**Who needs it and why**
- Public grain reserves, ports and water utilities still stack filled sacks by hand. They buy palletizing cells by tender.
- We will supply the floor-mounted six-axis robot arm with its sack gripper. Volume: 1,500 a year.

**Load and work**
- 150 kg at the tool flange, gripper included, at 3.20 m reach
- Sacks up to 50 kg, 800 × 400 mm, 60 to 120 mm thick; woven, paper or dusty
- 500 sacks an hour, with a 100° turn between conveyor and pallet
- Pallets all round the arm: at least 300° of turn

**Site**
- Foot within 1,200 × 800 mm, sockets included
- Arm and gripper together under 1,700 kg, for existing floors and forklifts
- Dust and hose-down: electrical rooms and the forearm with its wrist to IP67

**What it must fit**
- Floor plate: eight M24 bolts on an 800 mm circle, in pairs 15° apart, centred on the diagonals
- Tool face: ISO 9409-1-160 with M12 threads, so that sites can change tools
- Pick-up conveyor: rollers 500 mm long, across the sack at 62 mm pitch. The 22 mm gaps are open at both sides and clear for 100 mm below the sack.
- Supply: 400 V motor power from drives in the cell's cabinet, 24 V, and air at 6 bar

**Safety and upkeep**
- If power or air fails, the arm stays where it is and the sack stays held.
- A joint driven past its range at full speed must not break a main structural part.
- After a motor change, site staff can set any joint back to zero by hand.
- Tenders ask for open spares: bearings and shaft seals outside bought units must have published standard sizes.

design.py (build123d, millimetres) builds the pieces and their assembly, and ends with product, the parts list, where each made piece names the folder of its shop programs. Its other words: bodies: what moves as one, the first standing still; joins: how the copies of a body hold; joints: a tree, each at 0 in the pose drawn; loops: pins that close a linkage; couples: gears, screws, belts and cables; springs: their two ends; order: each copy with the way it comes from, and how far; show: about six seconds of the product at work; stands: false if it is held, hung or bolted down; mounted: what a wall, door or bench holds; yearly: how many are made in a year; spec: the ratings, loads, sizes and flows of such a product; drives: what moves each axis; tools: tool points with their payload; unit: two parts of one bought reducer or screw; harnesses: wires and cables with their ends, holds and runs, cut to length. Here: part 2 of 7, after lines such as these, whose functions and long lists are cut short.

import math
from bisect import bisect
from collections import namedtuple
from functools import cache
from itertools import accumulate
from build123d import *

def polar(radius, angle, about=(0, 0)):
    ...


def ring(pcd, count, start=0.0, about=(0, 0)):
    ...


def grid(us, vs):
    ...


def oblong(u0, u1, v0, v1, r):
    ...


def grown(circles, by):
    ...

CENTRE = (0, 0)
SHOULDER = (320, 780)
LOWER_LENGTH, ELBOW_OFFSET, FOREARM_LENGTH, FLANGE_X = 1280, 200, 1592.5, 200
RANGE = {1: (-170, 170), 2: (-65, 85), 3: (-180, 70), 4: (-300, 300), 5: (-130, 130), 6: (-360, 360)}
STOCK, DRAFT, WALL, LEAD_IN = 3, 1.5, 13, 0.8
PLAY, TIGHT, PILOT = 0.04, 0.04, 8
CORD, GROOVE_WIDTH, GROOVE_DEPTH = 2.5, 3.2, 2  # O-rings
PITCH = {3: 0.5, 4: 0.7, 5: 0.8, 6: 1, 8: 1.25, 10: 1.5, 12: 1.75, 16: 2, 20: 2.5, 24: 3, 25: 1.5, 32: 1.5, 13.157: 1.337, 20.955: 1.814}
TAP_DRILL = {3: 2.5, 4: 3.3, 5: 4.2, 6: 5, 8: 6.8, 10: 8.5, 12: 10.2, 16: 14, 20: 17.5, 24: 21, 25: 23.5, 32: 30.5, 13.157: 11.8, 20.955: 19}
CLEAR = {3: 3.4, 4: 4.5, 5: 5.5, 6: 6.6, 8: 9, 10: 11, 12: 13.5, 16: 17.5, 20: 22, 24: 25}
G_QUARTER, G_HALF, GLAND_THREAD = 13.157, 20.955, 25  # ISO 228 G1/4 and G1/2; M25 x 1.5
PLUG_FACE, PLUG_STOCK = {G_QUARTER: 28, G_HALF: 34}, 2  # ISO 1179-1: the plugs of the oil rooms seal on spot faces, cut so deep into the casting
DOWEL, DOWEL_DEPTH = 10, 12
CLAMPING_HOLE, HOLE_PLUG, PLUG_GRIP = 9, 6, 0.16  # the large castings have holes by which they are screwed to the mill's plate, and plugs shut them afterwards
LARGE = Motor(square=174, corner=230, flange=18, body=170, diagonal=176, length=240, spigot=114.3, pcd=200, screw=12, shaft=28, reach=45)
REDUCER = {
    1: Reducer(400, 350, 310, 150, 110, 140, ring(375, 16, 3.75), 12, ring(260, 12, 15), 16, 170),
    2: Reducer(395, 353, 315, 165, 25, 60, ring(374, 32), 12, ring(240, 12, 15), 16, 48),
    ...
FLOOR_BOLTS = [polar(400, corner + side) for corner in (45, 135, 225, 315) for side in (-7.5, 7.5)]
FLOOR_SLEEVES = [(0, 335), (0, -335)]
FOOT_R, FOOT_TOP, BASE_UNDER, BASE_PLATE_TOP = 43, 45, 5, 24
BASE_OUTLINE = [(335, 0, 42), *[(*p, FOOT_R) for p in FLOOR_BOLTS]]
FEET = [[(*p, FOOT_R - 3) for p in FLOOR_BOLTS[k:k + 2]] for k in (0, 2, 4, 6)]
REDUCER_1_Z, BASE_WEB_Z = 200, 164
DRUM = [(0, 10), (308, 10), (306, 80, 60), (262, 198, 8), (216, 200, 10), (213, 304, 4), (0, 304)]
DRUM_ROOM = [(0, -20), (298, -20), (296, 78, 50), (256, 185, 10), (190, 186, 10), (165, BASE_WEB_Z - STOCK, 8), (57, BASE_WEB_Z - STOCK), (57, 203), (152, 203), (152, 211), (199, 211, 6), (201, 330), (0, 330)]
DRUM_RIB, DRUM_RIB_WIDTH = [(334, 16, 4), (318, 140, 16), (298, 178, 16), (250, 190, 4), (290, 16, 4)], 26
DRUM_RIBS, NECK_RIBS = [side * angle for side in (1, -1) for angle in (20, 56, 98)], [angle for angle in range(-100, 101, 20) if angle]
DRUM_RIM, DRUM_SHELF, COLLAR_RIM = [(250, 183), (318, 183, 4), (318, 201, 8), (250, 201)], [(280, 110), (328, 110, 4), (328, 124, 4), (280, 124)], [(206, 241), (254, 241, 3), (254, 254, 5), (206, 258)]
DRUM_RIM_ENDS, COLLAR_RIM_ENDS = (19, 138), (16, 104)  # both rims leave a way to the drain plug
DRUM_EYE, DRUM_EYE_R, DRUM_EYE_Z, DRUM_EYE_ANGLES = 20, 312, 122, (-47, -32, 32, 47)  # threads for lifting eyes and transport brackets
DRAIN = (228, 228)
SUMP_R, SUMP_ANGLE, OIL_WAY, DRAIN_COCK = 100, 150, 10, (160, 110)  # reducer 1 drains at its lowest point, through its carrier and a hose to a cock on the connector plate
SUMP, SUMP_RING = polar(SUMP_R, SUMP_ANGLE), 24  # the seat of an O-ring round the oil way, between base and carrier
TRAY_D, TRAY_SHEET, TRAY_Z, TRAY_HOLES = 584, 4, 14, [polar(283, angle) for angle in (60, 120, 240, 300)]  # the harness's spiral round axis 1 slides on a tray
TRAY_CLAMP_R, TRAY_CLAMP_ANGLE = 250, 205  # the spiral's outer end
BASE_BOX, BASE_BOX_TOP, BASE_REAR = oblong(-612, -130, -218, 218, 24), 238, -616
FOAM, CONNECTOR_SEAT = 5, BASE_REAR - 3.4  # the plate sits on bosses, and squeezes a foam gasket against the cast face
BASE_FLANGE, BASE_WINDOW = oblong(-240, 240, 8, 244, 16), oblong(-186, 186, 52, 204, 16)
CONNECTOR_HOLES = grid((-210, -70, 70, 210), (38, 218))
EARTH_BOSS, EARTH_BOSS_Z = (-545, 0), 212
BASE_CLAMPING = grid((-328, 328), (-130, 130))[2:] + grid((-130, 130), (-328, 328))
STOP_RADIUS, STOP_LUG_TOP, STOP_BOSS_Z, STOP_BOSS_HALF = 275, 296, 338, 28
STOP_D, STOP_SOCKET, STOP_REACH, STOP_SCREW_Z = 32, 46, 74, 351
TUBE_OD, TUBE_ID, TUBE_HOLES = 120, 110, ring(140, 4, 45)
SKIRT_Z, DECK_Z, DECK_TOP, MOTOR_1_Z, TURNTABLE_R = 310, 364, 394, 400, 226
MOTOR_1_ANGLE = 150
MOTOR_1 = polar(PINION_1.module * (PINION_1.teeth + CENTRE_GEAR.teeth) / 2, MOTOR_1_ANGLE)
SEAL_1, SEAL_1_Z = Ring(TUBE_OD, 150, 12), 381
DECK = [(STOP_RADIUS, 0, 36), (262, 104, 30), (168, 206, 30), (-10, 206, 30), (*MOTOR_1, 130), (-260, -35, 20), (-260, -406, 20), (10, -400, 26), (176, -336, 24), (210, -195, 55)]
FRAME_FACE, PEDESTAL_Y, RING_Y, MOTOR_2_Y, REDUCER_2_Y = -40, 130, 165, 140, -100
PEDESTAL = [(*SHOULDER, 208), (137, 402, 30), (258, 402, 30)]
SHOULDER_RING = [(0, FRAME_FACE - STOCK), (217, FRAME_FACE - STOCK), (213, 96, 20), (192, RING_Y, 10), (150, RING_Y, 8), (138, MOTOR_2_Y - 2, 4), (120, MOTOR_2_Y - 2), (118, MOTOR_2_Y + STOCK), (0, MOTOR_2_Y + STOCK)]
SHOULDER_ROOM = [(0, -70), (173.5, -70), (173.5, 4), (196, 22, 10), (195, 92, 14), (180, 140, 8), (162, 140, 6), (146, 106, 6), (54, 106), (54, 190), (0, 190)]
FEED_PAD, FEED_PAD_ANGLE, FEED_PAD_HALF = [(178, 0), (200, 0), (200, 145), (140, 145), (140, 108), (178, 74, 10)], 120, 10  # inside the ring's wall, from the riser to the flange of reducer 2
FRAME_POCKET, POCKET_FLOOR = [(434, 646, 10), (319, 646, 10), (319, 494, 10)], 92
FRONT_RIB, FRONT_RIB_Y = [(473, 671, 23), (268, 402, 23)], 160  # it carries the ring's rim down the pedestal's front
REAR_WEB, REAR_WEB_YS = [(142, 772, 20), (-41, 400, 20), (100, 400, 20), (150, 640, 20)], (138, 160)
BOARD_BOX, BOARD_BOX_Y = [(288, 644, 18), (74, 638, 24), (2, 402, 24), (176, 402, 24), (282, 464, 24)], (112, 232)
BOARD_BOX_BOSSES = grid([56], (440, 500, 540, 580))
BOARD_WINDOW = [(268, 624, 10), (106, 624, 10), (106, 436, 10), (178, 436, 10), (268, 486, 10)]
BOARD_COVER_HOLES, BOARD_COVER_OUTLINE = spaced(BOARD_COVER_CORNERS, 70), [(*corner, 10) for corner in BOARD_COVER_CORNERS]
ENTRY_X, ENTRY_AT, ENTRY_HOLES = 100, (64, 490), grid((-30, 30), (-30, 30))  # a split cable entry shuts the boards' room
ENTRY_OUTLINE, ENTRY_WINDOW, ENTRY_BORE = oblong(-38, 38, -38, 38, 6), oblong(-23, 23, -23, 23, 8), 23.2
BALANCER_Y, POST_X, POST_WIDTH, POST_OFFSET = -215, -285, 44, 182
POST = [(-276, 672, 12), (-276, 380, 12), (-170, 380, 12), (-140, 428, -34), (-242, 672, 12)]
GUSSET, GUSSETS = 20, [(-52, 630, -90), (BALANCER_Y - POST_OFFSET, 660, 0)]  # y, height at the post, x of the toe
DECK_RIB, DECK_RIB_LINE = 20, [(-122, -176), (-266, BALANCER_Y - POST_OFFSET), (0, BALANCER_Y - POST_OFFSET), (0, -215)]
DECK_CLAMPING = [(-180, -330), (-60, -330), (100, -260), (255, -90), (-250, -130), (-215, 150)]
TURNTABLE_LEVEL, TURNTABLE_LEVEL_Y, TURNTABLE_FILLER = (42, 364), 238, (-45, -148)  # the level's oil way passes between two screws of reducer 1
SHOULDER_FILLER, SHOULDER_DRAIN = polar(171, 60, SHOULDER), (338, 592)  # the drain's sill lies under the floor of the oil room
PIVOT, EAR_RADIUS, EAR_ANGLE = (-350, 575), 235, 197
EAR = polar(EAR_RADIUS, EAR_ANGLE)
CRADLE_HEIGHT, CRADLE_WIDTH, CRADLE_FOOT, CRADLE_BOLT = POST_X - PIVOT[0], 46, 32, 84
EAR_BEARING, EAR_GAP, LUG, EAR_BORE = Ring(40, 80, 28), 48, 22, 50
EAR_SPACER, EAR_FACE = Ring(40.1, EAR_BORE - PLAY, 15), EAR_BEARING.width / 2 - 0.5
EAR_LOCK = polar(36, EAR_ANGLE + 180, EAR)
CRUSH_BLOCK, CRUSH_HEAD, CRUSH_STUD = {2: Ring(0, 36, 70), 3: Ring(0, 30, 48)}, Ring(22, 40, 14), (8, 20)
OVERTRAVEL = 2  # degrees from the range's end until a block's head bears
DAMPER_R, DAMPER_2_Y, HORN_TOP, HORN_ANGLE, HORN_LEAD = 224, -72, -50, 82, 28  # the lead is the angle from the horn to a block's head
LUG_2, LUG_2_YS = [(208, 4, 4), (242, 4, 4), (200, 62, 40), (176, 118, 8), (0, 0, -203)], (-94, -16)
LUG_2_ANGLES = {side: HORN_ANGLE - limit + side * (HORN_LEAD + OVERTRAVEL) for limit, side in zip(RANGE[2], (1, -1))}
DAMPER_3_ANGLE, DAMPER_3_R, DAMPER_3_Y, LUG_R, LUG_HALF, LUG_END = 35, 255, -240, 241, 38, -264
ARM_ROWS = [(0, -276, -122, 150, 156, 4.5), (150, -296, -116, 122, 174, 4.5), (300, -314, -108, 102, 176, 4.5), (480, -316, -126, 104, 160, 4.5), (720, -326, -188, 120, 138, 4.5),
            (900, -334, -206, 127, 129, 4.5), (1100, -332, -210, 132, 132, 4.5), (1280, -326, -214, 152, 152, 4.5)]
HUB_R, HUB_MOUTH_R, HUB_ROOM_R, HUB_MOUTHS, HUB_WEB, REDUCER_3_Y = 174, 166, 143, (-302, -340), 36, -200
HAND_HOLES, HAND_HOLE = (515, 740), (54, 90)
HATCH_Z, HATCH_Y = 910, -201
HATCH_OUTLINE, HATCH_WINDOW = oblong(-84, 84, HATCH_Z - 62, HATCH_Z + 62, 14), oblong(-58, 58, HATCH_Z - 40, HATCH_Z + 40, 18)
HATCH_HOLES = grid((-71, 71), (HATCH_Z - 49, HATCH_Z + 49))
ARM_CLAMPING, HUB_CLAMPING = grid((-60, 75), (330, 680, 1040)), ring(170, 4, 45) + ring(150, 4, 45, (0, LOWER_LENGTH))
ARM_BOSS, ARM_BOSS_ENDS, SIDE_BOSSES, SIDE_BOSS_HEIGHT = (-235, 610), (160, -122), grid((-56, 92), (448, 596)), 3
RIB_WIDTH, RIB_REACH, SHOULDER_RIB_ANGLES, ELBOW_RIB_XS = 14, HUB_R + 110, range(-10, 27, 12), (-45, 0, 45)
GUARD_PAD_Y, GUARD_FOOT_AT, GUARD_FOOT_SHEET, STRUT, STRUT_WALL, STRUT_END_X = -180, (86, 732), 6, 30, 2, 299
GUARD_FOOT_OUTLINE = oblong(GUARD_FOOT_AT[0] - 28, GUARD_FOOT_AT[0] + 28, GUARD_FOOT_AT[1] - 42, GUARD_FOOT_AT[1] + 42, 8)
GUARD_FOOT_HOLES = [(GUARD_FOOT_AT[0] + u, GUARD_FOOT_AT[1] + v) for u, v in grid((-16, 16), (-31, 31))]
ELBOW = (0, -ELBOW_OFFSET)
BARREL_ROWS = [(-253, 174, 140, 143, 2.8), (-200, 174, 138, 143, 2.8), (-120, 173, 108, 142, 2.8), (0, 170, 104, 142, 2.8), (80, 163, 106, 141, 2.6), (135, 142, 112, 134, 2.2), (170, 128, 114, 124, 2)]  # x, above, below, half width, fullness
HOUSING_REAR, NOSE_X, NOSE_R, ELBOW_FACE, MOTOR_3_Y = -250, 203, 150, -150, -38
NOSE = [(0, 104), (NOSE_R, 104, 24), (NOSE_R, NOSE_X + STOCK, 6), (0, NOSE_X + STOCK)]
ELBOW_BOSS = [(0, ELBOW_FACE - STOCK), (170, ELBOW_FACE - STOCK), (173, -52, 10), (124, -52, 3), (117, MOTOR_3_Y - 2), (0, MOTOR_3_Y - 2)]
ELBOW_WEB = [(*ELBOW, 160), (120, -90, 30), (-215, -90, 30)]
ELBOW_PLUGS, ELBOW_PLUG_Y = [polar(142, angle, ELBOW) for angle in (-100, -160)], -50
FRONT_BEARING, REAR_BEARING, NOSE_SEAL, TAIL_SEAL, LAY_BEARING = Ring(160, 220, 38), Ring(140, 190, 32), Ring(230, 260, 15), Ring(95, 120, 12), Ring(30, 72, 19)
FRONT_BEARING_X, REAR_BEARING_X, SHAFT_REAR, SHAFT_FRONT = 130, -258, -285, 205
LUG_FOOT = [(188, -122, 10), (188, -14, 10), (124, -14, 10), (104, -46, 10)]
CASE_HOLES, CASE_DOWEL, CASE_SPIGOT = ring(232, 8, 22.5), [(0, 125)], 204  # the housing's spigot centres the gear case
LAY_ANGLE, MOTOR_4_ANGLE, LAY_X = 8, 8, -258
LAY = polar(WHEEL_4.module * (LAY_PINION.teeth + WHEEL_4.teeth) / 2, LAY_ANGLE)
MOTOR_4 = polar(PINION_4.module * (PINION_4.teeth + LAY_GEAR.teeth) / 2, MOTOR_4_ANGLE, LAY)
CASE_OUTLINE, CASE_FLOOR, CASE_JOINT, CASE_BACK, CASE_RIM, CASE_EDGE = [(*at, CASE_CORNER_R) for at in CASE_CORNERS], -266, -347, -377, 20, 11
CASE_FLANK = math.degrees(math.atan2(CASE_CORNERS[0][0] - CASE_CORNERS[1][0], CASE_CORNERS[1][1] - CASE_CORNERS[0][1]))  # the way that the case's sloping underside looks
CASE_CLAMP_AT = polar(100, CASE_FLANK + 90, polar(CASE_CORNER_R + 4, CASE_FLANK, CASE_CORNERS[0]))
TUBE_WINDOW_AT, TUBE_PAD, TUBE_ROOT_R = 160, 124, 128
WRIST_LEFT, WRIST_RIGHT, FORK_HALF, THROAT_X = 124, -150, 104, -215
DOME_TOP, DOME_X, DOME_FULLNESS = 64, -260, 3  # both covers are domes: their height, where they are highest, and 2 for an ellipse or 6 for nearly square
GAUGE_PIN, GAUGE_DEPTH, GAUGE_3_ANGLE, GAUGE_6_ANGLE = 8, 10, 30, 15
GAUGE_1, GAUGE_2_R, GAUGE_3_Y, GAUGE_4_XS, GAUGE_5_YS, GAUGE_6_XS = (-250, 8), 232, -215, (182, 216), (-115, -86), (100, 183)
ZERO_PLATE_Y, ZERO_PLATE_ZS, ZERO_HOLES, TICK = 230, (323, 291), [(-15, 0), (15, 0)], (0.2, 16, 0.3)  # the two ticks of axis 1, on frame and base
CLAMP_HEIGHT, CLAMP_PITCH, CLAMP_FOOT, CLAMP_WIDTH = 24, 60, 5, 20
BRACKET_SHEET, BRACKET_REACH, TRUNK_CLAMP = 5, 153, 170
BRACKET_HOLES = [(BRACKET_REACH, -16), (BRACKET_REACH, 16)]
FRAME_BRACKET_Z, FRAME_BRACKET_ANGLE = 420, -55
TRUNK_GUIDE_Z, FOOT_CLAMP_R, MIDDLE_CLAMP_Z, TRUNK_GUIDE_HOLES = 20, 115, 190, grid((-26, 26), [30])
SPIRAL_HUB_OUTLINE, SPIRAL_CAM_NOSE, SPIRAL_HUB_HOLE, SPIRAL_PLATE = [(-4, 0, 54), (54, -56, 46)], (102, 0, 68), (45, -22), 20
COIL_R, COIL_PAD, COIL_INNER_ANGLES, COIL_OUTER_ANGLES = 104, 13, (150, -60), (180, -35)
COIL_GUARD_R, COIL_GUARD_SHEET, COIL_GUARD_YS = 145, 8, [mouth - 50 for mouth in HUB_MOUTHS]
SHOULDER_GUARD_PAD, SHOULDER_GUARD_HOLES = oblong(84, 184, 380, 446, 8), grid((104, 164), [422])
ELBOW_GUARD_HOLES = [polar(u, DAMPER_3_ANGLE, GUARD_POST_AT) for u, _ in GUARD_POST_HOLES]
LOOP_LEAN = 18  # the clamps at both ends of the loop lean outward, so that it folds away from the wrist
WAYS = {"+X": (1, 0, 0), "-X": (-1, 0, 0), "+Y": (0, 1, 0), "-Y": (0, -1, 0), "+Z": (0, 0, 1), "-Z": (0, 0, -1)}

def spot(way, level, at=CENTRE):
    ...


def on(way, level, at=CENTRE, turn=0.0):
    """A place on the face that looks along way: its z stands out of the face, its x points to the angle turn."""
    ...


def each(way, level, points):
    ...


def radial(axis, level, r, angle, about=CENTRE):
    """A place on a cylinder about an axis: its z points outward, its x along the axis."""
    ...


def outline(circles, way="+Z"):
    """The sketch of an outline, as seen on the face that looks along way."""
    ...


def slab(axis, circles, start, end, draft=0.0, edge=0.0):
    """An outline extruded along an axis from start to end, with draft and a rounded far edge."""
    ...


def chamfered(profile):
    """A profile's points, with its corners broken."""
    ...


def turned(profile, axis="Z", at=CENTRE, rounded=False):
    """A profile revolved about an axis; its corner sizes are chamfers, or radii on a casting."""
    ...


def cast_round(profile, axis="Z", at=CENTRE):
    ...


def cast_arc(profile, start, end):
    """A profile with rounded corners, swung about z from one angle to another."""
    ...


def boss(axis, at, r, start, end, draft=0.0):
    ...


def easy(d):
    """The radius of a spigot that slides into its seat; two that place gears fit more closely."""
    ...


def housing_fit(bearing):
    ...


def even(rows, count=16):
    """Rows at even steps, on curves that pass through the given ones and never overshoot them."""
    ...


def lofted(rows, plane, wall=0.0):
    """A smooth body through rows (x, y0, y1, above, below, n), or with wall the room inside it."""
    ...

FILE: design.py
def tooth_gaps(gear):
    """The ring that involute teeth of 20 degrees leave free; the first tooth points along x."""
    pitch_r = gear.module * gear.teeth / 2
    base_r, root_r, tip_r = pitch_r * math.cos(math.radians(20)), pitch_r - 1.25 * gear.module, pitch_r + gear.module + 0.1
    involute = lambda r: math.tan(a := math.acos(min(base_r / r, 1))) - a
    half = lambda r: math.degrees((math.pi * gear.module / 2 - gear.backlash) / (2 * pitch_r) + involute(pitch_r) - involute(r))
    low_r = max(base_r, root_r)
    radii = [low_r + (tip_r - low_r) * t for t in ((0, 0.5, 1) if gear.teeth > 60 else (0, 0.12, 0.35, 0.65, 1))]
    with BuildPart() as part:
        with BuildSketch(Plane.XY.offset(gear.start)):
            Circle(tip_r + 2)
            with BuildLine(mode=Mode.PRIVATE) as tooth:
                for side in (-1, 1):
                    (ThreePointArc if len(radii) == 3 else Spline)(*[polar(r, side * half(r)) for r in radii])
                    if low_r > root_r:
                        Line(polar(root_r, side * half(low_r)), polar(low_r, side * half(low_r)))
                Line(polar(tip_r, -half(tip_r)), polar(tip_r, half(tip_r)))
                Line(polar(root_r, half(low_r)), polar(root_r, 360 / gear.teeth - half(low_r)))
            make_face([edge.moved(Rot(0, 0, 360 * k / gear.teeth)) for k in range(gear.teeth) for edge in tooth.edges()], mode=Mode.SUBTRACT)
        extrude(amount=gear.end - gear.start)
    return part.part


# Machined features. Flat: a round face, open inside. Rim: a face along an outline. Seat: a bore with its lead-in, opened from its cored size.
# Relief: a cored bore, roughed out so that a unit clears it wherever the core lay. Journal: a round stub or spigot on its shoulder. Holes: drilled, tapped or reamed at places whose z stands out of the metal.
Flat = namedtuple("Flat", "way level points d open", defaults=[0])
Rim = namedtuple("Rim", "way level outline width")
Seat = namedtuple("Seat", "way level points d depth cored", defaults=[0])
Relief = namedtuple("Relief", "way level points d depth")
Journal = namedtuple("Journal", "way level points d depth shoulder open", defaults=[0])
Holes = namedtuple("Holes", "kind places d depth through")


def drilled(places, d, depth):
    return Holes("drilled", places, d, depth, False)


def bolt_holes(places, screw, depth):
    return drilled(places, CLEAR[screw], depth + 1)


def tapped(places, d, depth, through=False):
    return Holes("tapped", places, d, depth + 2 * PITCH[d] * through, through)


def reamed(places, d=DOWEL, depth=DOWEL_DEPTH + 1):
    return Holes("reamed", places, d, depth, False)


def drill_size(holes):
    return {"tapped": TAP_DRILL.get(holes.d), "reamed": round(holes.d - (0.2 if holes.d <= 13 else 0.5), 1), "drilled": holes.d}[holes.kind]


def drill_depth(holes):
    return holes.depth + (2 * PITCH[holes.d] if holes.kind == "tapped" else 0)


def cutters(cut):
    """The solids that one machined feature takes away."""
    above = STOCK + 0.5
    if isinstance(cut, Rim):
        return [slab(cut.way[1], grown(cut.outline, 1), cut.level, cut.level + above * sum(WAYS[cut.way]))]
    r = cut.d / 2
    if isinstance(cut, Holes):
        core, deep = drill_size(cut) / 2, drill_depth(cut)
        profile = [(0, 0.5), (r, 0.5), (r, -cut.depth), *([(core, -cut.depth), (core, -deep)] if deep > cut.depth else []), (0, -deep - 0.364 * core * (cut.kind != "reamed"))]
    elif isinstance(cut, Flat):
        profile = [(0, 0), (r, 0), (r, above), (0, above)]
    elif isinstance(cut, Relief):
        profile = [(0, -cut.depth), (r, -cut.depth), (r, 0.2), (0, 0.2)]
    elif isinstance(cut, Seat):
        profile = [(0, -cut.depth), (r, -cut.depth), (r, -LEAD_IN), (r + LEAD_IN + 0.2, 0.2), (0, 0.2)]
    else:
        profile = [(0, 0), (r, 0, LEAD_IN), (r, -cut.depth), (cut.shoulder / 2, -cut.depth), (cut.shoulder / 2, above), (0, above)]
    tool = turned(profile)
    return [tool.moved(place) for place in (cut.places if isinstance(cut, Holes) else each(cut.way, cut.level, cut.points))]


def machine(cuts):
    """Takes the features out of the part that is being built: faces, then seats, then holes."""
    for kinds in ((Flat, Rim), (Relief,), (Seat, Journal), (Holes,)):
        if tools := [tool for cut in cuts if isinstance(cut, kinds) for tool in cutters(cut)]:
            add(tools, mode=Mode.SUBTRACT)


def blend(part, radius):
    """Fillets the seam that the last feature made with the part."""
    fillet(part.edges(Select.NEW), radius)


def turned_piece(profile, cuts=(), gear=None):
    with BuildPart() as part:
        with BuildSketch(Plane.XZ):
            Polygon(*chamfered(profile), align=None)
        revolve(axis=Axis.Z)
        machine(cuts)
        if gear:
            add(tooth_gaps(gear), mode=Mode.SUBTRACT)
    return part.part


def cast_piece(skin, rooms, cuts):
    with BuildPart() as part:
        add(skin)
        for room in rooms:
            add(room, mode=Mode.SUBTRACT)
        machine(cuts)
    return part.part


# A flat piece: its outline (or a diameter), its windows, and its holes as (diameter, points).
Blank = namedtuple("Blank", "thickness outline windows holes", defaults=[(), ()])


def flat_piece(blank, cuts=()):
    with BuildPart() as part:
        with BuildSketch():
            if isinstance(blank.outline, list):
                add(outline(blank.outline))
            else:
                Circle(blank.outline / 2)
            for window in blank.windows:
                add(outline(window), mode=Mode.SUBTRACT)
            for d, points in blank.holes:
                with Locations(*points):
                    Circle(d / 2, mode=Mode.SUBTRACT)
        extrude(amount=blank.thickness)
        machine(cuts)
    return part.part


def bar_piece(size, cuts):
    with BuildPart() as part:
        Box(*size)
        machine(cuts)
    return part.part


# ---------------------------------------------------------------- Seats of brackets, clamps and stops

def bracket_screws(bracket, height=0.0):
    return [bracket * Pos(u, v, height) for u, v in BRACKET_HOLES]


def clamp_screws(clamp, height=0.0):
    return [clamp * Pos(0, side * CLAMP_PITCH / 2, height) for side in (-1, 1)]


def zero_screws(seat, height=0.0):
    return [seat * Pos(u, v, height) for u, v in ZERO_HOLES]


def clamp_pad(clamp, depth):
    return slab("Z", oblong(-14, 14, -42, 42, 8), -depth, 0).moved(clamp)


def swung(circles, angle, about=CENTRE):
    return [(*polar(v, angle + 90, polar(u, angle, about)), r) for u, v, r in circles]


def block_seat(radius, angle, about, y, side, ahead):
    """The foot of a crush block that looks to one side of a radius, and stands so far ahead of it."""
    return Plane(spot("Y", y, polar(side * ahead, angle + 90, polar(radius, angle, about))), (0, 1, 0), spot("Y", 0, polar(side, angle + 90))).location


def stud_holes(seats):
    return tapped(seats, CRUSH_STUD[0], CRUSH_STUD[1] / 2 + 2)


MAST_CLAMP = on("-X", CLAMP_HEIGHT, (0, TRUNK_CLAMP), 90)
FRAME_BRACKET = on("+Z", FRAME_BRACKET_Z, turn=FRAME_BRACKET_ANGLE)
MAST_FOOT = on("+Z", TRUNK_GUIDE_Z - FRAME_BRACKET_Z, turn=180)
GUIDE_CLAMPS = [on("+X", -CLAMP_HEIGHT, (0, MIDDLE_CLAMP_Z), 90), on("+Z", BRACKET_SHEET + SPIRAL_PLATE, (FOOT_CLAMP_R, 0), 90)]
GUIDE_FOOT_HOLES = [SPIRAL_HUB_HOLE, *ring(CLAMP_PITCH, 2, 0, (FOOT_CLAMP_R, 0))]
MAST_SCREWS = clamp_screws(MAST_CLAMP) + each("-X", CLAMP_HEIGHT, TRUNK_GUIDE_HOLES)
HUB_CLAMPS = [on("-Y", face - HUB_WEB - COIL_PAD, polar(COIL_R, angle, (0, z)), angle + 90) for face, z, angle in zip((REDUCER_2_Y, REDUCER_3_Y), (0, LOWER_LENGTH), COIL_INNER_ANGLES)]
GUARD_CLAMPS = [on("+Y", y, polar(COIL_R, angle, about), angle + 90) for y, about, angle in zip(COIL_GUARD_YS, (SHOULDER, ELBOW), COIL_OUTER_ANGLES)]
BASE_CLAMP, TRAY_CLAMP = on("-Z", 146, (-400, 0)), on("+Z", TRAY_Z, polar(TRAY_CLAMP_R, TRAY_CLAMP_ANGLE), TRAY_CLAMP_ANGLE + 90)
DECK_CLAMP = on("+Z", DECK_TOP, (208, -192), -60)
HATCH_CLAMP = on("+Y", -300, (0, HATCH_Z), 90)
LUG_CLAMP = radial("Y", LUG_END + 14, LUG_R + LUG_HALF, DAMPER_3_ANGLE, ELBOW)
NOSE_CLAMPS = [on("+Z", NOSE_R + 4, (158, 0), 90), on("+Y", NOSE_R + 4, (158, 10), -90)]
CASE_CLAMP = Plane(spot("X", CASE_JOINT + 35, CASE_CLAMP_AT), (-1, 0, 0), spot("X", 0, polar(1, CASE_FLANK))).location
WRIST_CLAMP, LOOP_CLAMP = on("+Y", -52, (-462, 0)), on("+Y", WRIST_LEFT, (-165, -66), -12)
CONDUIT_CLAMP, COVER_PAD = on("-Z", -130, (-490, 0), 30), on("+Z", DOME_TOP + 7, (-68, 47), -46)
COVER_CLAMP = COVER_PAD * Rot(0, -LOOP_LEAN, 0)
TUBE_GLAND = on("-Y", -TUBE_PAD, (0, 90))
CRUSH_SEATS = {2: [block_seat(DAMPER_R, HORN_ANGLE + side * HORN_LEAD, CENTRE, DAMPER_2_Y, side, -CRUSH_BLOCK[2].width) for side in (1, -1)],
               3: [block_seat(DAMPER_3_R, DAMPER_3_ANGLE, ELBOW, DAMPER_3_Y, side, LUG_HALF) for side in (1, -1)]}
ZERO_SEATS = [on("+Y", ZERO_PLATE_Y, (0, z)) for z in ZERO_PLATE_ZS]
ENTRY_SEAT = on("-X", ENTRY_X, ENTRY_AT)
FRAME_PLUG_FACES = [Flat(way, level - PLUG_STOCK, [at], PLUG_FACE[G_HALF])
                    for way, level, at in (("+Y", TURNTABLE_LEVEL_Y, TURNTABLE_LEVEL), ("+Z", DECK_TOP, TURNTABLE_FILLER), ("+Y", RING_Y, SHOULDER_FILLER), ("+Y", POCKET_FLOOR, SHOULDER_DRAIN))]
TURNTABLE_PLUGS, RING_PLUGS = ([on(face.way, face.level, *face.points) for face in faces] for faces in (FRAME_PLUG_FACES[:2], FRAME_PLUG_FACES[2:]))
DRUM_EYES = [radial("Z", DRUM_EYE_Z, DRUM_EYE_R, angle) for angle in DRUM_EYE_ANGLES]
DRAIN_SEAT = Pos(DRAIN[0], 0, DRAIN[1]) * Rot(0, -DRAFT, 0) * on("+X", 0)  # empties the trough that catches what leaks from reducer 1
WRIST_PLUGS = [(-448, 0), (60, 0)]
CASE_6_PLUGS = [radial("Z", (REDUCER[6].flange_from + REDUCER[6].flange_to) / 2, REDUCER[6].od / 2 - 1, angle) * Rot(0, 0, 90) for angle in (90, -90)]  # filler and drain of axis 6


# ---------------------------------------------------------------- Base

@cache
def base_skin():
    with BuildPart() as part:
        add(cast_round(DRUM))
        add(slab("Z", BASE_OUTLINE, BASE_UNDER, BASE_PLATE_TOP, DRAFT, 4))
        blend(part, 8)
        add(slab("Z", BASE_BOX, BASE_UNDER, BASE_BOX_TOP, DRAFT, 14) - boss("Z", CENTRE, 236, 150, 260, -3))
        add(slab("X", BASE_FLANGE, BASE_REAR + 22, BASE_REAR))
        add([boss("X", at, 7, BASE_REAR + 1, CONNECTOR_SEAT, 5) for at in CONNECTOR_HOLES])
        for foot in FEET:
            add(slab("Z", foot, BASE_UNDER, FOOT_TOP + STOCK, DRAFT))
            add(slab("Z", foot, BASE_UNDER, -STOCK, DRAFT))
        for angle in DRUM_RIBS:
            add([slab("Y", DRUM_RIB, 0, side * DRUM_RIB_WIDTH / 2, 0, 3) for side in (1, -1)], rotation=(0, 0, angle))
        for rim, (start, end) in ((DRUM_RIM, DRUM_RIM_ENDS), (COLLAR_RIM, COLLAR_RIM_ENDS)):
            add([cast_arc(rim, side * start, side * end) for side in (1, -1)])
        add(cast_arc(DRUM_SHELF, -DRUM_RIBS[0], DRUM_RIBS[0]))
        add([boss("Z", CENTRE, 25, -34, 0, 8).moved(seat) for seat in DRUM_EYES])
        for angle in NECK_RIBS:
            add(slab("Z", [(240, 0, 11), (205, 0, 11)], 190, 244, 3, 6), rotation=(0, 0, angle))
        add(slab("Z", oblong(205, DRAIN[0] + 1, -22, 22, 5), 190, DRAIN[1] + 22, DRAFT, 3))
        add(slab("Z", oblong(-30, 30, 204, ZERO_PLATE_Y + 4, 5), 190, ZERO_PLATE_ZS[1] - 12, DRAFT))
        add(slab("Z", oblong(-26, 26, 206, ZERO_PLATE_Y, 3), 260, ZERO_PLATE_ZS[1] + 11))
        add(slab("Z", oblong(-STOP_RADIUS - 26, -204, -22, 22, 8), 190, STOP_LUG_TOP, DRAFT, 4))
    return part.part


@cache
def base_rooms():
    with BuildPart() as part:
        add(slab("Z", grown(BASE_BOX, -11), -20, BASE_BOX_TOP - 12, DRAFT, 5) - boss("Z", CENTRE, 250, 150, 260, -3))
        add(cast_round(DRUM_ROOM))
        add(slab("X", BASE_WINDOW, BASE_REAR + 50, BASE_REAR - 20))
        add(clamp_pad(BASE_CLAMP, 90), mode=Mode.SUBTRACT)
        add(boss("Z", EARTH_BOSS, 11, BASE_BOX_TOP, EARTH_BOSS_Z - STOCK), mode=Mode.SUBTRACT)
        add([slab("Z", [(u, v, 8), (1.05 * u, 1.05 * v, 13)], 190, TRAY_Z) for u, v in TRAY_HOLES], mode=Mode.SUBTRACT)
    return [part.part]


def base_cuts():
    reducer = REDUCER[1]
    return [
        *[Rim("-Z", 0, foot, FOOT_R) for foot in FEET],
        Flat("-Z", BASE_WEB_Z, [CENTRE], 300, 114),
        Seat("-Z", BASE_WEB_Z, [CENTRE], TUBE_OD, 40, 114),
        Flat("+Z", FOOT_TOP, FLOOR_BOLTS, 48),
        Flat("+Z", REDUCER_1_Z + PILOT, [CENTRE], 366, 304),
        Seat("+Z", REDUCER_1_Z + PILOT, [CENTRE], reducer.hub, PILOT, 114),
        Seat("+Z", REDUCER_1_Z, [SUMP], SUMP_RING, GROOVE_DEPTH),
        Flat("-Z", EARTH_BOSS_Z, [EARTH_BOSS], 24),
        bolt_holes(each("+Z", FOOT_TOP, FLOOR_BOLTS), 24, FOOT_TOP),
        reamed(each("+Z", BASE_PLATE_TOP, FLOOR_SLEEVES), 25, BASE_PLATE_TOP),
        tapped(DRUM_EYES, DRUM_EYE, 38, True),
        bolt_holes(each("-Z", BASE_WEB_Z, reducer.carrier_holes), reducer.carrier_screw, HUB_WEB),
        tapped(each("-Z", BASE_WEB_Z, TUBE_HOLES), 6, 13),
        tapped(each("-X", CONNECTOR_SEAT, CONNECTOR_HOLES), 6, 12),
        tapped([*clamp_screws(BASE_CLAMP), on("-Z", EARTH_BOSS_Z, EARTH_BOSS), *each("-Z", TRAY_Z, TRAY_HOLES)], 6, 14),
        tapped([DRAIN_SEAT], G_HALF, 29, True),
        tapped([on("-Z", BASE_WEB_Z, SUMP)], G_QUARTER, 15),
        drilled([on("-Z", BASE_WEB_Z, SUMP)], OIL_WAY, HUB_WEB + 1),
        tapped(zero_screws(ZERO_SEATS[1]), 4, 9),
        reamed([on("+Z", STOP_LUG_TOP, GAUGE_1)], GAUGE_PIN, GAUGE_DEPTH),
        drilled(each("+Z", BASE_PLATE_TOP, BASE_CLAMPING), CLAMPING_HOLE, BASE_PLATE_TOP),
    ]


def make_base():
    return cast_piece(base_skin(), base_rooms(), base_cuts())


# ---------------------------------------------------------------- Frame

POST_YS = [BALANCER_Y + side * POST_OFFSET for side in (1, -1)]
MOTOR_1_HOLES = ring(LARGE.pcd, 4, MOTOR_1_ANGLE + 45, MOTOR_1)
CASE_1_Z = REDUCER_1_Z + REDUCER[1].flange_to
GAUGE_LUG_Y = FRAME_FACE + 22
STOP_SCREW_SEAT = on("+X", STOP_RADIUS + STOP_BOSS_HALF, (0, STOP_SCREW_Z))


def stop_lug(side):
    """The outline of a buttress on the shoulder ring, whose face a crush block meets squarely."""
    return swung([(u, side * v, r) for u, v, r in LUG_2][::side], LUG_2_ANGLES[side], SHOULDER)

@cache
def frame_skin():
    with BuildPart() as part:
        add(slab("Y", PEDESTAL, FRAME_FACE - STOCK, PEDESTAL_Y, DRAFT, 20))
        add(cast_round(SHOULDER_RING, "Y", SHOULDER))
        add(slab("Y", BOARD_BOX, BOARD_BOX_Y[0], BOARD_BOX_Y[1] - 2, DRAFT, 3))
        add(slab("Y", grown(BOARD_COVER_OUTLINE, 1), BOARD_BOX_Y[1] - 6, BOARD_BOX_Y[1] + STOCK, DRAFT))
        add([boss("Y", at, 13, BOARD_BOX_Y[1] - 3, BOARD_BOX_Y[1] - 0.5, 30) for at in BOARD_BOX_BOSSES])
        add(slab("Z", DECK, DECK_Z, DECK_TOP, 0, 6))
        add(cast_round([(0, SKIRT_Z), (TURNTABLE_R, SKIRT_Z, 5), (TURNTABLE_R, DECK_Z + 5), (0, DECK_Z + 5)]))
        add(boss("Z", CENTRE, 84, DECK_Z + 5, MOTOR_1_Z))
        for at, r in [(MOTOR_1, 70), *[(p, 13) for p in MOTOR_1_HOLES]]:
            add(boss("Z", at, r, DECK_Z + 5, MOTOR_1_Z + STOCK))
        for y in POST_YS:
            add(slab("Y", POST, y - POST_WIDTH / 2, y + POST_WIDTH / 2))
        for y, top, toe in GUSSETS:
            add(slab("Y", [(-250, top, 12), (-250, 380, 12), (toe + 10, 380, 12), (toe + 14, DECK_TOP + 38, -40)], y - GUSSET / 2, y + GUSSET / 2))
        for start, end in zip(DECK_RIB_LINE, DECK_RIB_LINE[1:]):
            add(slab("Z", [(*start, DECK_RIB / 2), (*end, DECK_RIB / 2)], DECK_Z + 5, SKIRT_Z))
        add(slab("Y", SHOULDER_GUARD_PAD, COIL_GUARD_YS[0], COIL_GUARD_YS[0] + 24))
        for side in LUG_2_ANGLES:
            add([slab("Y", stop_lug(side), FRAME_FACE - STOCK, end, DRAFT, 2) for end in LUG_2_YS])
        add(slab("Y", FRONT_RIB, FRAME_FACE - STOCK, FRONT_RIB_Y, DRAFT, 8))
        add(slab("Y", REAR_WEB, *REAR_WEB_YS, DRAFT, 6))
        add(slab("Z", oblong(TURNTABLE_R - 20, STOP_RADIUS + STOP_BOSS_HALF, -STOP_BOSS_HALF, STOP_BOSS_HALF, 16), DECK_Z + 5, STOP_BOSS_Z, 0, 3))
        add(slab("Z", oblong(BRACKET_REACH - 14, BRACKET_REACH + 14, -30, 30, 8), -32, 0).moved(FRAME_BRACKET))
        add(boss("Y", TURNTABLE_LEVEL, 19, TURNTABLE_LEVEL_Y - 30, TURNTABLE_LEVEL_Y))
        add(slab("Z", oblong(-25, 25, -11, 13, 3), -16, 0).moved(ZERO_SEATS[0]))
        add(slab("Z", grown(ENTRY_OUTLINE, 2), -18, 0).moved(ENTRY_SEAT))
        add(slab("Y", [(*polar(GAUGE_2_R, HORN_ANGLE, SHOULDER), 13), (*polar(196, HORN_ANGLE, SHOULDER), 24)], FRAME_FACE - STOCK, GAUGE_LUG_Y, DRAFT, 3))
        add(slab("Y", FRAME_POCKET, RING_Y + 1, POCKET_FLOOR, 2, 5), mode=Mode.SUBTRACT)
    return part.part


@cache
def frame_rooms():
    with BuildPart() as pedestal:
        add(slab("Y", grown(PEDESTAL, -WALL - 2), FRAME_FACE + WALL - 2, PEDESTAL_Y - WALL, DRAFT, 8))
        add(slab("Y", grown(BOARD_BOX, -WALL), BOARD_BOX_Y[0] + WALL, BOARD_BOX_Y[1] - 18, DRAFT))
        add(slab("Y", [(266, 622, 10), (134, 622, 10), (134, 436, 10), (178, 436, 10), (266, 486, 10)], 90, 140))
        add(cast_round([(0, -60), (211, -60), (209, 96), (191, 154), (0, 154)], "Y", SHOULDER), mode=Mode.SUBTRACT)
        add(slab("Y", grown(FRAME_POCKET, WALL), PEDESTAL_Y, POCKET_FLOOR - WALL), mode=Mode.SUBTRACT)
        add(boss("Z", CENTRE, 400, DECK_Z, MOTOR_1_Z), mode=Mode.SUBTRACT)
        add(boss("Y", SHOULDER_DRAIN, 24, 36, POCKET_FLOOR), mode=Mode.SUBTRACT)
        add(slab("Y", BOARD_WINDOW, BOARD_BOX_Y[1] - 30, BOARD_BOX_Y[1] + 20))
        add(slab("Z", ENTRY_WINDOW, -36, 5).moved(ENTRY_SEAT))
    with BuildPart() as gears:
        add(cast_round([(0, SKIRT_Z - 15), (204, SKIRT_Z - 15), (204, CASE_1_Z - STOCK), (172, CASE_1_Z - STOCK), (172, SEAL_1_Z, 5), (63, SEAL_1_Z), (63, 410), (0, 410)]))
        add(boss("Z", MOTOR_1, 30, 353, 410))
        add([boss("Z", at, 11, SEAL_1_Z + 1, 370, 3) for at in MOTOR_1_HOLES[1:3]], mode=Mode.SUBTRACT)
    with BuildPart() as shoulder:
        add(cast_round(SHOULDER_ROOM, "Y", SHOULDER))
        add(cast_arc(FEED_PAD, -FEED_PAD_HALF, FEED_PAD_HALF).moved(on("+Y", 0, SHOULDER, FEED_PAD_ANGLE)), mode=Mode.SUBTRACT)
        add(slab("Y", grown(FRAME_POCKET, WALL), RING_Y, POCKET_FLOOR - WALL), mode=Mode.SUBTRACT)
        add(boss("Y", SHOULDER_DRAIN, 12, 50, POCKET_FLOOR - WALL))  # the sump into which the drain opens
    return [pedestal.part, gears.part, shoulder.part]


def frame_cuts():
    return [
        Flat("-Z", CASE_1_Z, [CENTRE], 404, 344),
        Seat("-Z", CASE_1_Z, [CENTRE], REDUCER[1].body, 12, 344),
        Seat("-Z", SEAL_1_Z, [CENTRE], SEAL_1.od, SEAL_1.width, 126),
        Seat("-Z", STOP_BOSS_Z, [(STOP_RADIUS, 0)], STOP_D, STOP_SOCKET),
        Flat("+Z", MOTOR_1_Z, [MOTOR_1], 142, 60),
        Flat("+Z", MOTOR_1_Z, MOTOR_1_HOLES, 28),
        Seat("+Z", MOTOR_1_Z, [MOTOR_1], LARGE.spigot, PILOT + 1, 60),
        Flat("-Y", FRAME_FACE, [SHOULDER], 404, 347),
        Relief("-Y", FRAME_FACE, [SHOULDER], 350, 48),
        Seat("-Y", FRAME_FACE, [SHOULDER], REDUCER[2].body, 20, 347),
        Flat("+Y", MOTOR_2_Y, [SHOULDER], 234, 108),
        Seat("+Y", MOTOR_2_Y, [SHOULDER], LARGE.spigot, PILOT + 1, 108),
        Rim("+Y", BOARD_BOX_Y[1], BOARD_COVER_OUTLINE, 120),
        *[Rim("-X", POST_X, oblong(y - 26, y + 26, 366, 688, 4), 26) for y in POST_YS],
        tapped(each("-Z", CASE_1_Z, REDUCER[1].case_holes), 12, 24),
        tapped(each("-Y", FRAME_FACE, [(SHOULDER[0] + u, SHOULDER[1] + v) for u, v in REDUCER[2].case_holes]), 12, 29),
        tapped(each("+Z", MOTOR_1_Z, MOTOR_1_HOLES), 12, 20),
        tapped(each("+Y", MOTOR_2_Y, ring(LARGE.pcd, 4, 45, SHOULDER)), 12, 21),
        tapped(each("-X", POST_X, grid(POST_YS, (PIVOT[1] - CRADLE_BOLT, PIVOT[1] + CRADLE_BOLT))), 16, 32),
        tapped(each("+Y", BOARD_BOX_Y[1], BOARD_COVER_HOLES), 6, 11.5),
        tapped(bracket_screws(FRAME_BRACKET) + clamp_screws(DECK_CLAMP), 6, 14),
        tapped(each("-Y", COIL_GUARD_YS[0], SHOULDER_GUARD_HOLES), 8, 15),
        tapped(zero_screws(ZERO_SEATS[0]), 4, 9),
        tapped([ENTRY_SEAT * Pos(*at) for at in ENTRY_HOLES], 5, 12),
        reamed([on("+Z", DECK_TOP, GAUGE_1)], GAUGE_PIN, DECK_TOP - DECK_Z + 1),
        reamed([on("+Y", GAUGE_LUG_Y, polar(GAUGE_2_R, HORN_ANGLE, SHOULDER))], GAUGE_PIN, GAUGE_LUG_Y - FRAME_FACE + STOCK + 1),
        *FRAME_PLUG_FACES,
        tapped(RING_PLUGS[:1], G_HALF, 24, True),
        tapped(RING_PLUGS[1:], G_HALF, WALL - PLUG_STOCK, True),
        tapped(TURNTABLE_PLUGS[:1], G_HALF, 16),
        drilled(TURNTABLE_PLUGS[:1], 10, 76),
        tapped(TURNTABLE_PLUGS[1:], G_HALF, WALL - PLUG_STOCK, True),
        bolt_holes([STOP_SCREW_SEAT], 8, STOP_BOSS_HALF - STOP_D / 2),
        drilled(each("+Z", DECK_TOP, DECK_CLAMPING), CLAMPING_HOLE, DECK_TOP - DECK_Z + 1),
    ]


def make_frame():
    return cast_piece(frame_skin(), frame_rooms(), frame_cuts())


# ---------------------------------------------------------------- Lower arm

ARM_PLANE = Plane((0, 0, 0), (0, 0, 1), (-1, 0, 0))
HUBS = [(CENTRE, REDUCER_2_Y, HUB_MOUTHS[0], REDUCER[2]), ((0, LOWER_LENGTH), REDUCER_3_Y, HUB_MOUTHS[1], REDUCER[3])]
EAR_OUTSIDE, EAR_SHOULDER = BALANCER_Y - EAR_GAP / 2 - LUG, LUG + (EAR_GAP - EAR_BEARING.width) / 2
HORN = [corner for side in (-1, 1) for corner in swung([(DAMPER_R + u, -side * (CRUSH_BLOCK[2].width + 4), 4) for u in (26, -20)[::side]], HORN_ANGLE + side * HORN_LEAD)]
HORN_ROOT = grown(HORN[1:3], 3) + swung([(148, 74, 7), (148, -74, 7)], HORN_ANGLE)


def stop_pad(limit, side):
    """A bracket on the arm's flank, whose face a crush block of axis 3 meets squarely just beyond this end of the range."""
    face = swung([(DAMPER_3_R + u, -side * (LUG_HALF + CRUSH_BLOCK[3].width + 3), 3) for u in (-70, 20)], DAMPER_3_ANGLE - limit - side * OVERTRAVEL, HUBS[1][0])
    corners = [face[0], (side * 100, LOWER_LENGTH - 330, 3), (face[1][0], face[1][1] - 20, 3), face[1]][::side]
    width = oblong(DAMPER_3_Y - CRUSH_HEAD.od / 2 - 2, DAMPER_3_Y + CRUSH_HEAD.od / 2 + 2, LOWER_LENGTH - 360, LOWER_LENGTH - 60, 5)
    return slab("Y", corners, DAMPER_3_Y - 40, DAMPER_3_Y + 40) & slab("X", width, side * 90, side * 180, DRAFT)


def hub_rib(face):
    """It rises from a hub, on the arm's near side, and runs out in the wall."""
    flank = [(face - 30, HUB_R - 20, 4), (face, HUB_R - 20, 4), (face - 14, RIB_REACH, 4), (face - 30, RIB_REACH, 4)]
    with BuildPart() as part:
        add([slab("X", flank, 0, side * RIB_WIDTH / 2, 0, 3) for side in (1, -1)])
    return part.part


@cache
def lower_arm_skin():
    with BuildPart() as part:
        add(lofted(ARM_ROWS, ARM_PLANE))
        for at, face, mouth, _ in HUBS:
            add(cast_round([(0, mouth - STOCK), (HUB_MOUTH_R, mouth - STOCK, 5), (HUB_R, face + PILOT + STOCK, 5), (0, face + PILOT + STOCK)], "Y", at))
            blend(part, 10)
        lug = [(*EAR, 52), (*polar(110, EAR_ANGLE), 85)]
        add(slab("Y", lug, BALANCER_Y + EAR_GAP / 2, BALANCER_Y + EAR_GAP / 2 + LUG, 0, 5))
        add(slab("Y", lug, BALANCER_Y - EAR_GAP / 2, EAR_OUTSIDE + 2, 0, 5))
        add(boss("Y", EAR, 46, EAR_OUTSIDE + 8, EAR_OUTSIDE - STOCK))
        add(slab("Y", HORN_ROOT, REDUCER_2_Y - HUB_WEB, REDUCER_2_Y, 0, 2))
        add(slab("Y", HORN, REDUCER_2_Y - 5, HORN_TOP, 0, 2))
        add(slab("Y", grown(HATCH_OUTLINE, 2), HATCH_Y - 30, HATCH_Y))
        add(slab("Y", grown(GUARD_FOOT_OUTLINE, 1), GUARD_PAD_Y - 34, GUARD_PAD_Y))
        add([stop_pad(limit, side) for limit, side in zip(RANGE[3], (-1, 1))])
        add([Rot(0, angle, 0) * hub_rib(REDUCER_2_Y) for angle in SHOULDER_RIB_ANGLES])
        add([Pos(x, 0, LOWER_LENGTH) * Rot(0, 180, 0) * hub_rib(REDUCER_3_Y) for x in ELBOW_RIB_XS])
        for end in ARM_BOSS_ENDS:
            add(boss("X", ARM_BOSS, 24, end - math.copysign(40, end), end, 6))
        add([boss("Z", CENTRE, 17, -16, 0, 15).moved(seat) for seat in side_bosses()])
    return part.part


@cache
def lower_arm_rooms():
    with BuildPart() as part:
        add(lofted(ARM_ROWS, ARM_PLANE, WALL - 1))
        for at, *_ in HUBS:
            add(boss("Y", at, HUB_ROOM_R + 18, -400, 0), mode=Mode.SUBTRACT)
        add(clamp_pad(HATCH_CLAMP, 40), mode=Mode.SUBTRACT)
        add(slab("Y", grown(HORN_ROOT, 16), REDUCER_2_Y, REDUCER_2_Y - HUB_WEB - STOCK, 0, 10), mode=Mode.SUBTRACT)
        add(slab("Z", oblong(-55, 55, -274, -166, 30), 120, 200))
        add(slab("Z", oblong(-55, 55, -308, -244, 24), LOWER_LENGTH - 120, LOWER_LENGTH - 200))
        for at, face, mouth, _ in HUBS:
            floor = face - HUB_WEB - STOCK
            add(cast_round([(0, mouth - 25), (HUB_ROOM_R, mouth - 25), (HUB_ROOM_R, floor, 4), (60, floor), (60, face + 30), (0, face + 30)], "Y", at))
        add([slab("Z", oblong(-CLAMP_WIDTH / 2, CLAMP_WIDTH / 2, -42, 42, 2), -COIL_PAD, 0).moved(clamp) for clamp in HUB_CLAMPS], mode=Mode.SUBTRACT)
        for z in HAND_HOLES:
            reach = (HAND_HOLE[1] - HAND_HOLE[0]) / 2
            add(slab("Y", [(0, z + reach, HAND_HOLE[0] / 2), (0, z - reach, HAND_HOLE[0] / 2)], -240, -100))
        add(slab("Y", HATCH_WINDOW, -250, HATCH_Y + 25))
    return [part.part]


def arm_sides(z):
    """The far and the near side of the lower arm at a height."""
    return min(even(ARM_ROWS, 129), key=lambda row: abs(row[0] - z))[1:3]


def side_bosses():
    """The user's equipment is screwed to these."""
    return [on("+Y", round(arm_sides(z)[1]) + SIDE_BOSS_HEIGHT, (x, z)) for x, z in SIDE_BOSSES]


def lower_arm_cuts():
    cuts = []
    for at, face, mouth, reducer in HUBS:
        cuts += [
            Flat("+Y", face + PILOT, [at], 2 * HUB_R + 2, 120),
            Seat("+Y", face + PILOT, [at], reducer.hub, PILOT, 120),
            Flat("-Y", mouth, [at], 2 * HUB_MOUTH_R + 2, 2 * HUB_ROOM_R),
            Flat("-Y", face - HUB_WEB, bolts := [(at[0] + u, at[1] + v) for u, v in reducer.carrier_holes], 28),
            bolt_holes(each("+Y", face, bolts), reducer.carrier_screw, HUB_WEB),
            drilled(each("+Y", face + PILOT + STOCK, [p for p in HUB_CLAMPING if math.dist(p, at) < HUB_R]), CLAMPING_HOLE, HUB_WEB + PILOT + 2 * STOCK),
        ]
    return cuts + [
        Flat("-Y", EAR_OUTSIDE, [EAR], 94),
        Seat("-Y", EAR_OUTSIDE, [EAR], EAR_BEARING.bore, EAR_GAP + 2 * LUG + 1),
        Seat("-Y", EAR_OUTSIDE, [EAR], EAR_BORE, EAR_SHOULDER + EAR_BEARING.width + EAR_SPACER.width, EAR_BEARING.bore),
        reamed([on("+Y", HORN_TOP, polar(GAUGE_2_R, HORN_ANGLE)), radial("Y", GAUGE_3_Y, HUB_R - 1, GAUGE_3_ANGLE, HUBS[1][0])], GAUGE_PIN, GAUGE_DEPTH),
        tapped([on("-Y", EAR_OUTSIDE, EAR_LOCK)], 8, 13),
        tapped([place for clamp in (*HUB_CLAMPS, HATCH_CLAMP) for place in clamp_screws(clamp)], 6, 14),
        stud_holes(CRUSH_SEATS[2]),
        tapped(side_bosses(), 8, 20, True),
        tapped(each("+Y", HATCH_Y, HATCH_HOLES), 6, 12),
        tapped(each("+Y", GUARD_PAD_Y, GUARD_FOOT_HOLES), 8, 12),
        tapped([on(way, end, ARM_BOSS) for way, end in zip(("+X", "-X"), ARM_BOSS_ENDS)], 12, 12),
        drilled([on("+Y", arm_sides(z)[1], (x, z)) for x, z in ARM_CLAMPING] + [on("-Y", arm_sides(z)[0], (x, z)) for x, z in ARM_CLAMPING], CLAMPING_HOLE, 28),
    ]


def make_lower_arm():
    return cast_piece(lower_arm_skin(), lower_arm_rooms(), lower_arm_cuts())


# ---------------------------------------------------------------- Arm housing, gear case and its cover

BARREL_PLANE = Plane((0, 0, 0), (1, 0, 0), (0, -1, 0))
BARREL = [(x, -below, above, half, half, n) for x, above, below, half, n in BARREL_ROWS]
MOTOR_3_HOLES = ring(LARGE.pcd, 4, 45, ELBOW)
LUG_3 = swung(oblong(LUG_R - LUG_HALF, LUG_R + LUG_HALF, -LUG_HALF, LUG_HALF, 4), DAMPER_3_ANGLE, ELBOW)


@cache
def arm_housing_skin():
    with BuildPart() as part:
        add(lofted(BARREL, BARREL_PLANE))
        add(cast_round(NOSE, "X"))
        blend(part, 8)
        add(cast_round(ELBOW_BOSS, "Y", ELBOW))
        add(slab("Y", ELBOW_WEB, -74, -56))
        add(boss("Y", ELBOW, 72, -50, MOTOR_3_Y + STOCK))
        for at in MOTOR_3_HOLES:
            add(boss("Y", at, 13, -50, MOTOR_3_Y + STOCK))
        for at in ELBOW_PLUGS:
            add(boss("Y", at, 13, -56, ELBOW_PLUG_Y + STOCK, 3))
        add(boss("X", CENTRE, CASE_SPIGOT / 2 + STOCK, HOUSING_REAR, HOUSING_REAR - PILOT - STOCK))
        add(slab("Y", LUG_FOOT, -74, ELBOW_FACE - 5))
        add(slab("Y", [LUG_FOOT[0], *LUG_3[:2], *LUG_FOOT[1:]], ELBOW_FACE - 5, REDUCER_3_Y))
        add(slab("Y", LUG_3, REDUCER_3_Y, LUG_END - STOCK))
        for clamp in NOSE_CLAMPS:
            add(clamp_pad(clamp, 20))
    return part.part


@cache
def arm_housing_rooms():
    with BuildPart() as barrel:
        add(lofted(BARREL, BARREL_PLANE, WALL))
        add(boss("X", CENTRE, 250, -214, 112), mode=Mode.INTERSECT)
        add(cast_round([(0, -170), (166, -170), (166, -112), (154, -100), (154, -56), (0, -56)], "Y", ELBOW), mode=Mode.SUBTRACT)
        add(cast_round([(0, -280), (88, -280), (88, -200), (74, -150), (74, 70), (102, 122), (102, 133), (107, 133), (107, 173), (120, 173), (120, 230), (0, 230)], "X"))
    with BuildPart() as elbow:
        add(cast_round([(0, -180), (139, -180), (139, -71, 2), (54, -71), (54, -10), (0, -10)], "Y", ELBOW))
        add([boss("Y", at, 13, -68, -96, 3) for at in ELBOW_PLUGS])  # pockets into which the oil ports open
    return [barrel.part, elbow.part]


def arm_housing_cuts():
    return [
        Flat("-Y", ELBOW_FACE, [ELBOW], 330, 278),
        Relief("-Y", ELBOW_FACE, [ELBOW], 281, 77),
        Seat("-Y", ELBOW_FACE, [ELBOW], REDUCER[3].body, 20, 278),
        Flat("+Y", MOTOR_3_Y, [ELBOW], 146, 108),
        Flat("+Y", MOTOR_3_Y, MOTOR_3_HOLES, 28),
        Seat("+Y", MOTOR_3_Y, [ELBOW], LARGE.spigot, PILOT + 1, 108),
        Rim("-Y", LUG_END, grown(LUG_3, 4), LUG_HALF + 4),
        Journal("-X", HOUSING_REAR - PILOT, [CENTRE], 2 * easy(CASE_SPIGOT), PILOT, 370, 176),
        Seat("-X", REAR_BEARING_X, [CENTRE], housing_fit(REAR_BEARING), REAR_BEARING.width, 176),
        Flat("+X", NOSE_X, [CENTRE], 2 * NOSE_R + 2, 240),
        Seat("+X", NOSE_X, [CENTRE], NOSE_SEAL.od, NOSE_SEAL.width, 240),
        Flat("+X", 170, [CENTRE], 238, 214),
        Seat("+X", 170, [CENTRE], housing_fit(FRONT_BEARING), 170 - FRONT_BEARING_X, 204),
        tapped(each("-Y", ELBOW_FACE, [(u, v - ELBOW_OFFSET) for u, v in REDUCER[3].case_holes]), 12, 26),
        tapped(each("+Y", MOTOR_3_Y, MOTOR_3_HOLES), 12, 21),
        tapped(each("-X", HOUSING_REAR, CASE_HOLES), 12, 22),
        reamed(each("-X", HOUSING_REAR, CASE_DOWEL)),
        tapped([place for clamp in (LUG_CLAMP, *NOSE_CLAMPS) for place in clamp_screws(clamp)], 6, 13),
        stud_holes(CRUSH_SEATS[3]),
        tapped(each("-Y", LUG_END, ELBOW_GUARD_HOLES), 8, 18),
        Flat("+Y", ELBOW_PLUG_Y, ELBOW_PLUGS, PLUG_FACE[G_QUARTER]),
        tapped(each("+Y", ELBOW_PLUG_Y, ELBOW_PLUGS), G_QUARTER, 18, True),
        reamed([radial("Y", GAUGE_3_Y, LUG_R + LUG_HALF + 1, GAUGE_3_ANGLE, ELBOW)], GAUGE_PIN, 2 * LUG_HALF + 1),
        reamed([on("-Z", -NOSE_R, (GAUGE_4_XS[0], 0))], GAUGE_PIN, GAUGE_DEPTH),
    ]


def make_arm_housing():
    return cast_piece(arm_housing_skin(), arm_housing_rooms(), arm_housing_cuts())


@cache
def gear_case_skin():  # bolted to the arm housing, so that a mill reaches the motor's seat
    with BuildPart() as part:
        add(slab("X", CASE_OUTLINE, CASE_JOINT - STOCK, HOUSING_REAR + STOCK, DRAFT, 6))
        add(clamp_pad(CASE_CLAMP, 18))
    return part.part


@cache
def gear_case_rooms():
    with BuildPart() as part:
        add(slab("X", grown(CASE_OUTLINE, -CASE_RIM), CASE_JOINT - 20, CASE_FLOOR + 2, DRAFT, 6))
        add(boss("X", CENTRE, 132, CASE_FLOOR + 5, CASE_FLOOR - STOCK), mode=Mode.SUBTRACT)
        add(boss("X", LAY, 48, CASE_FLOOR + 5, LAY_X - LAY_BEARING.width - STOCK, 3), mode=Mode.SUBTRACT)
        for at in ring(LARGE.pcd, 4, 45, MOTOR_4):
            add(boss("X", at, 17, CASE_FLOOR + 5, -279, 3), mode=Mode.SUBTRACT)
        add(boss("X", LAY, 32, LAY_X - 30, LAY_X - STOCK, 3))
        add(boss("X", CENTRE, CASE_SPIGOT / 2 - STOCK, -290, HOUSING_REAR + 20))
        add(boss("X", MOTOR_4, 54, HOUSING_REAR - PILOT - STOCK, HOUSING_REAR + 20))
        add(boss("X", MOTOR_4, 27, -290, HOUSING_REAR))
    return [part.part]
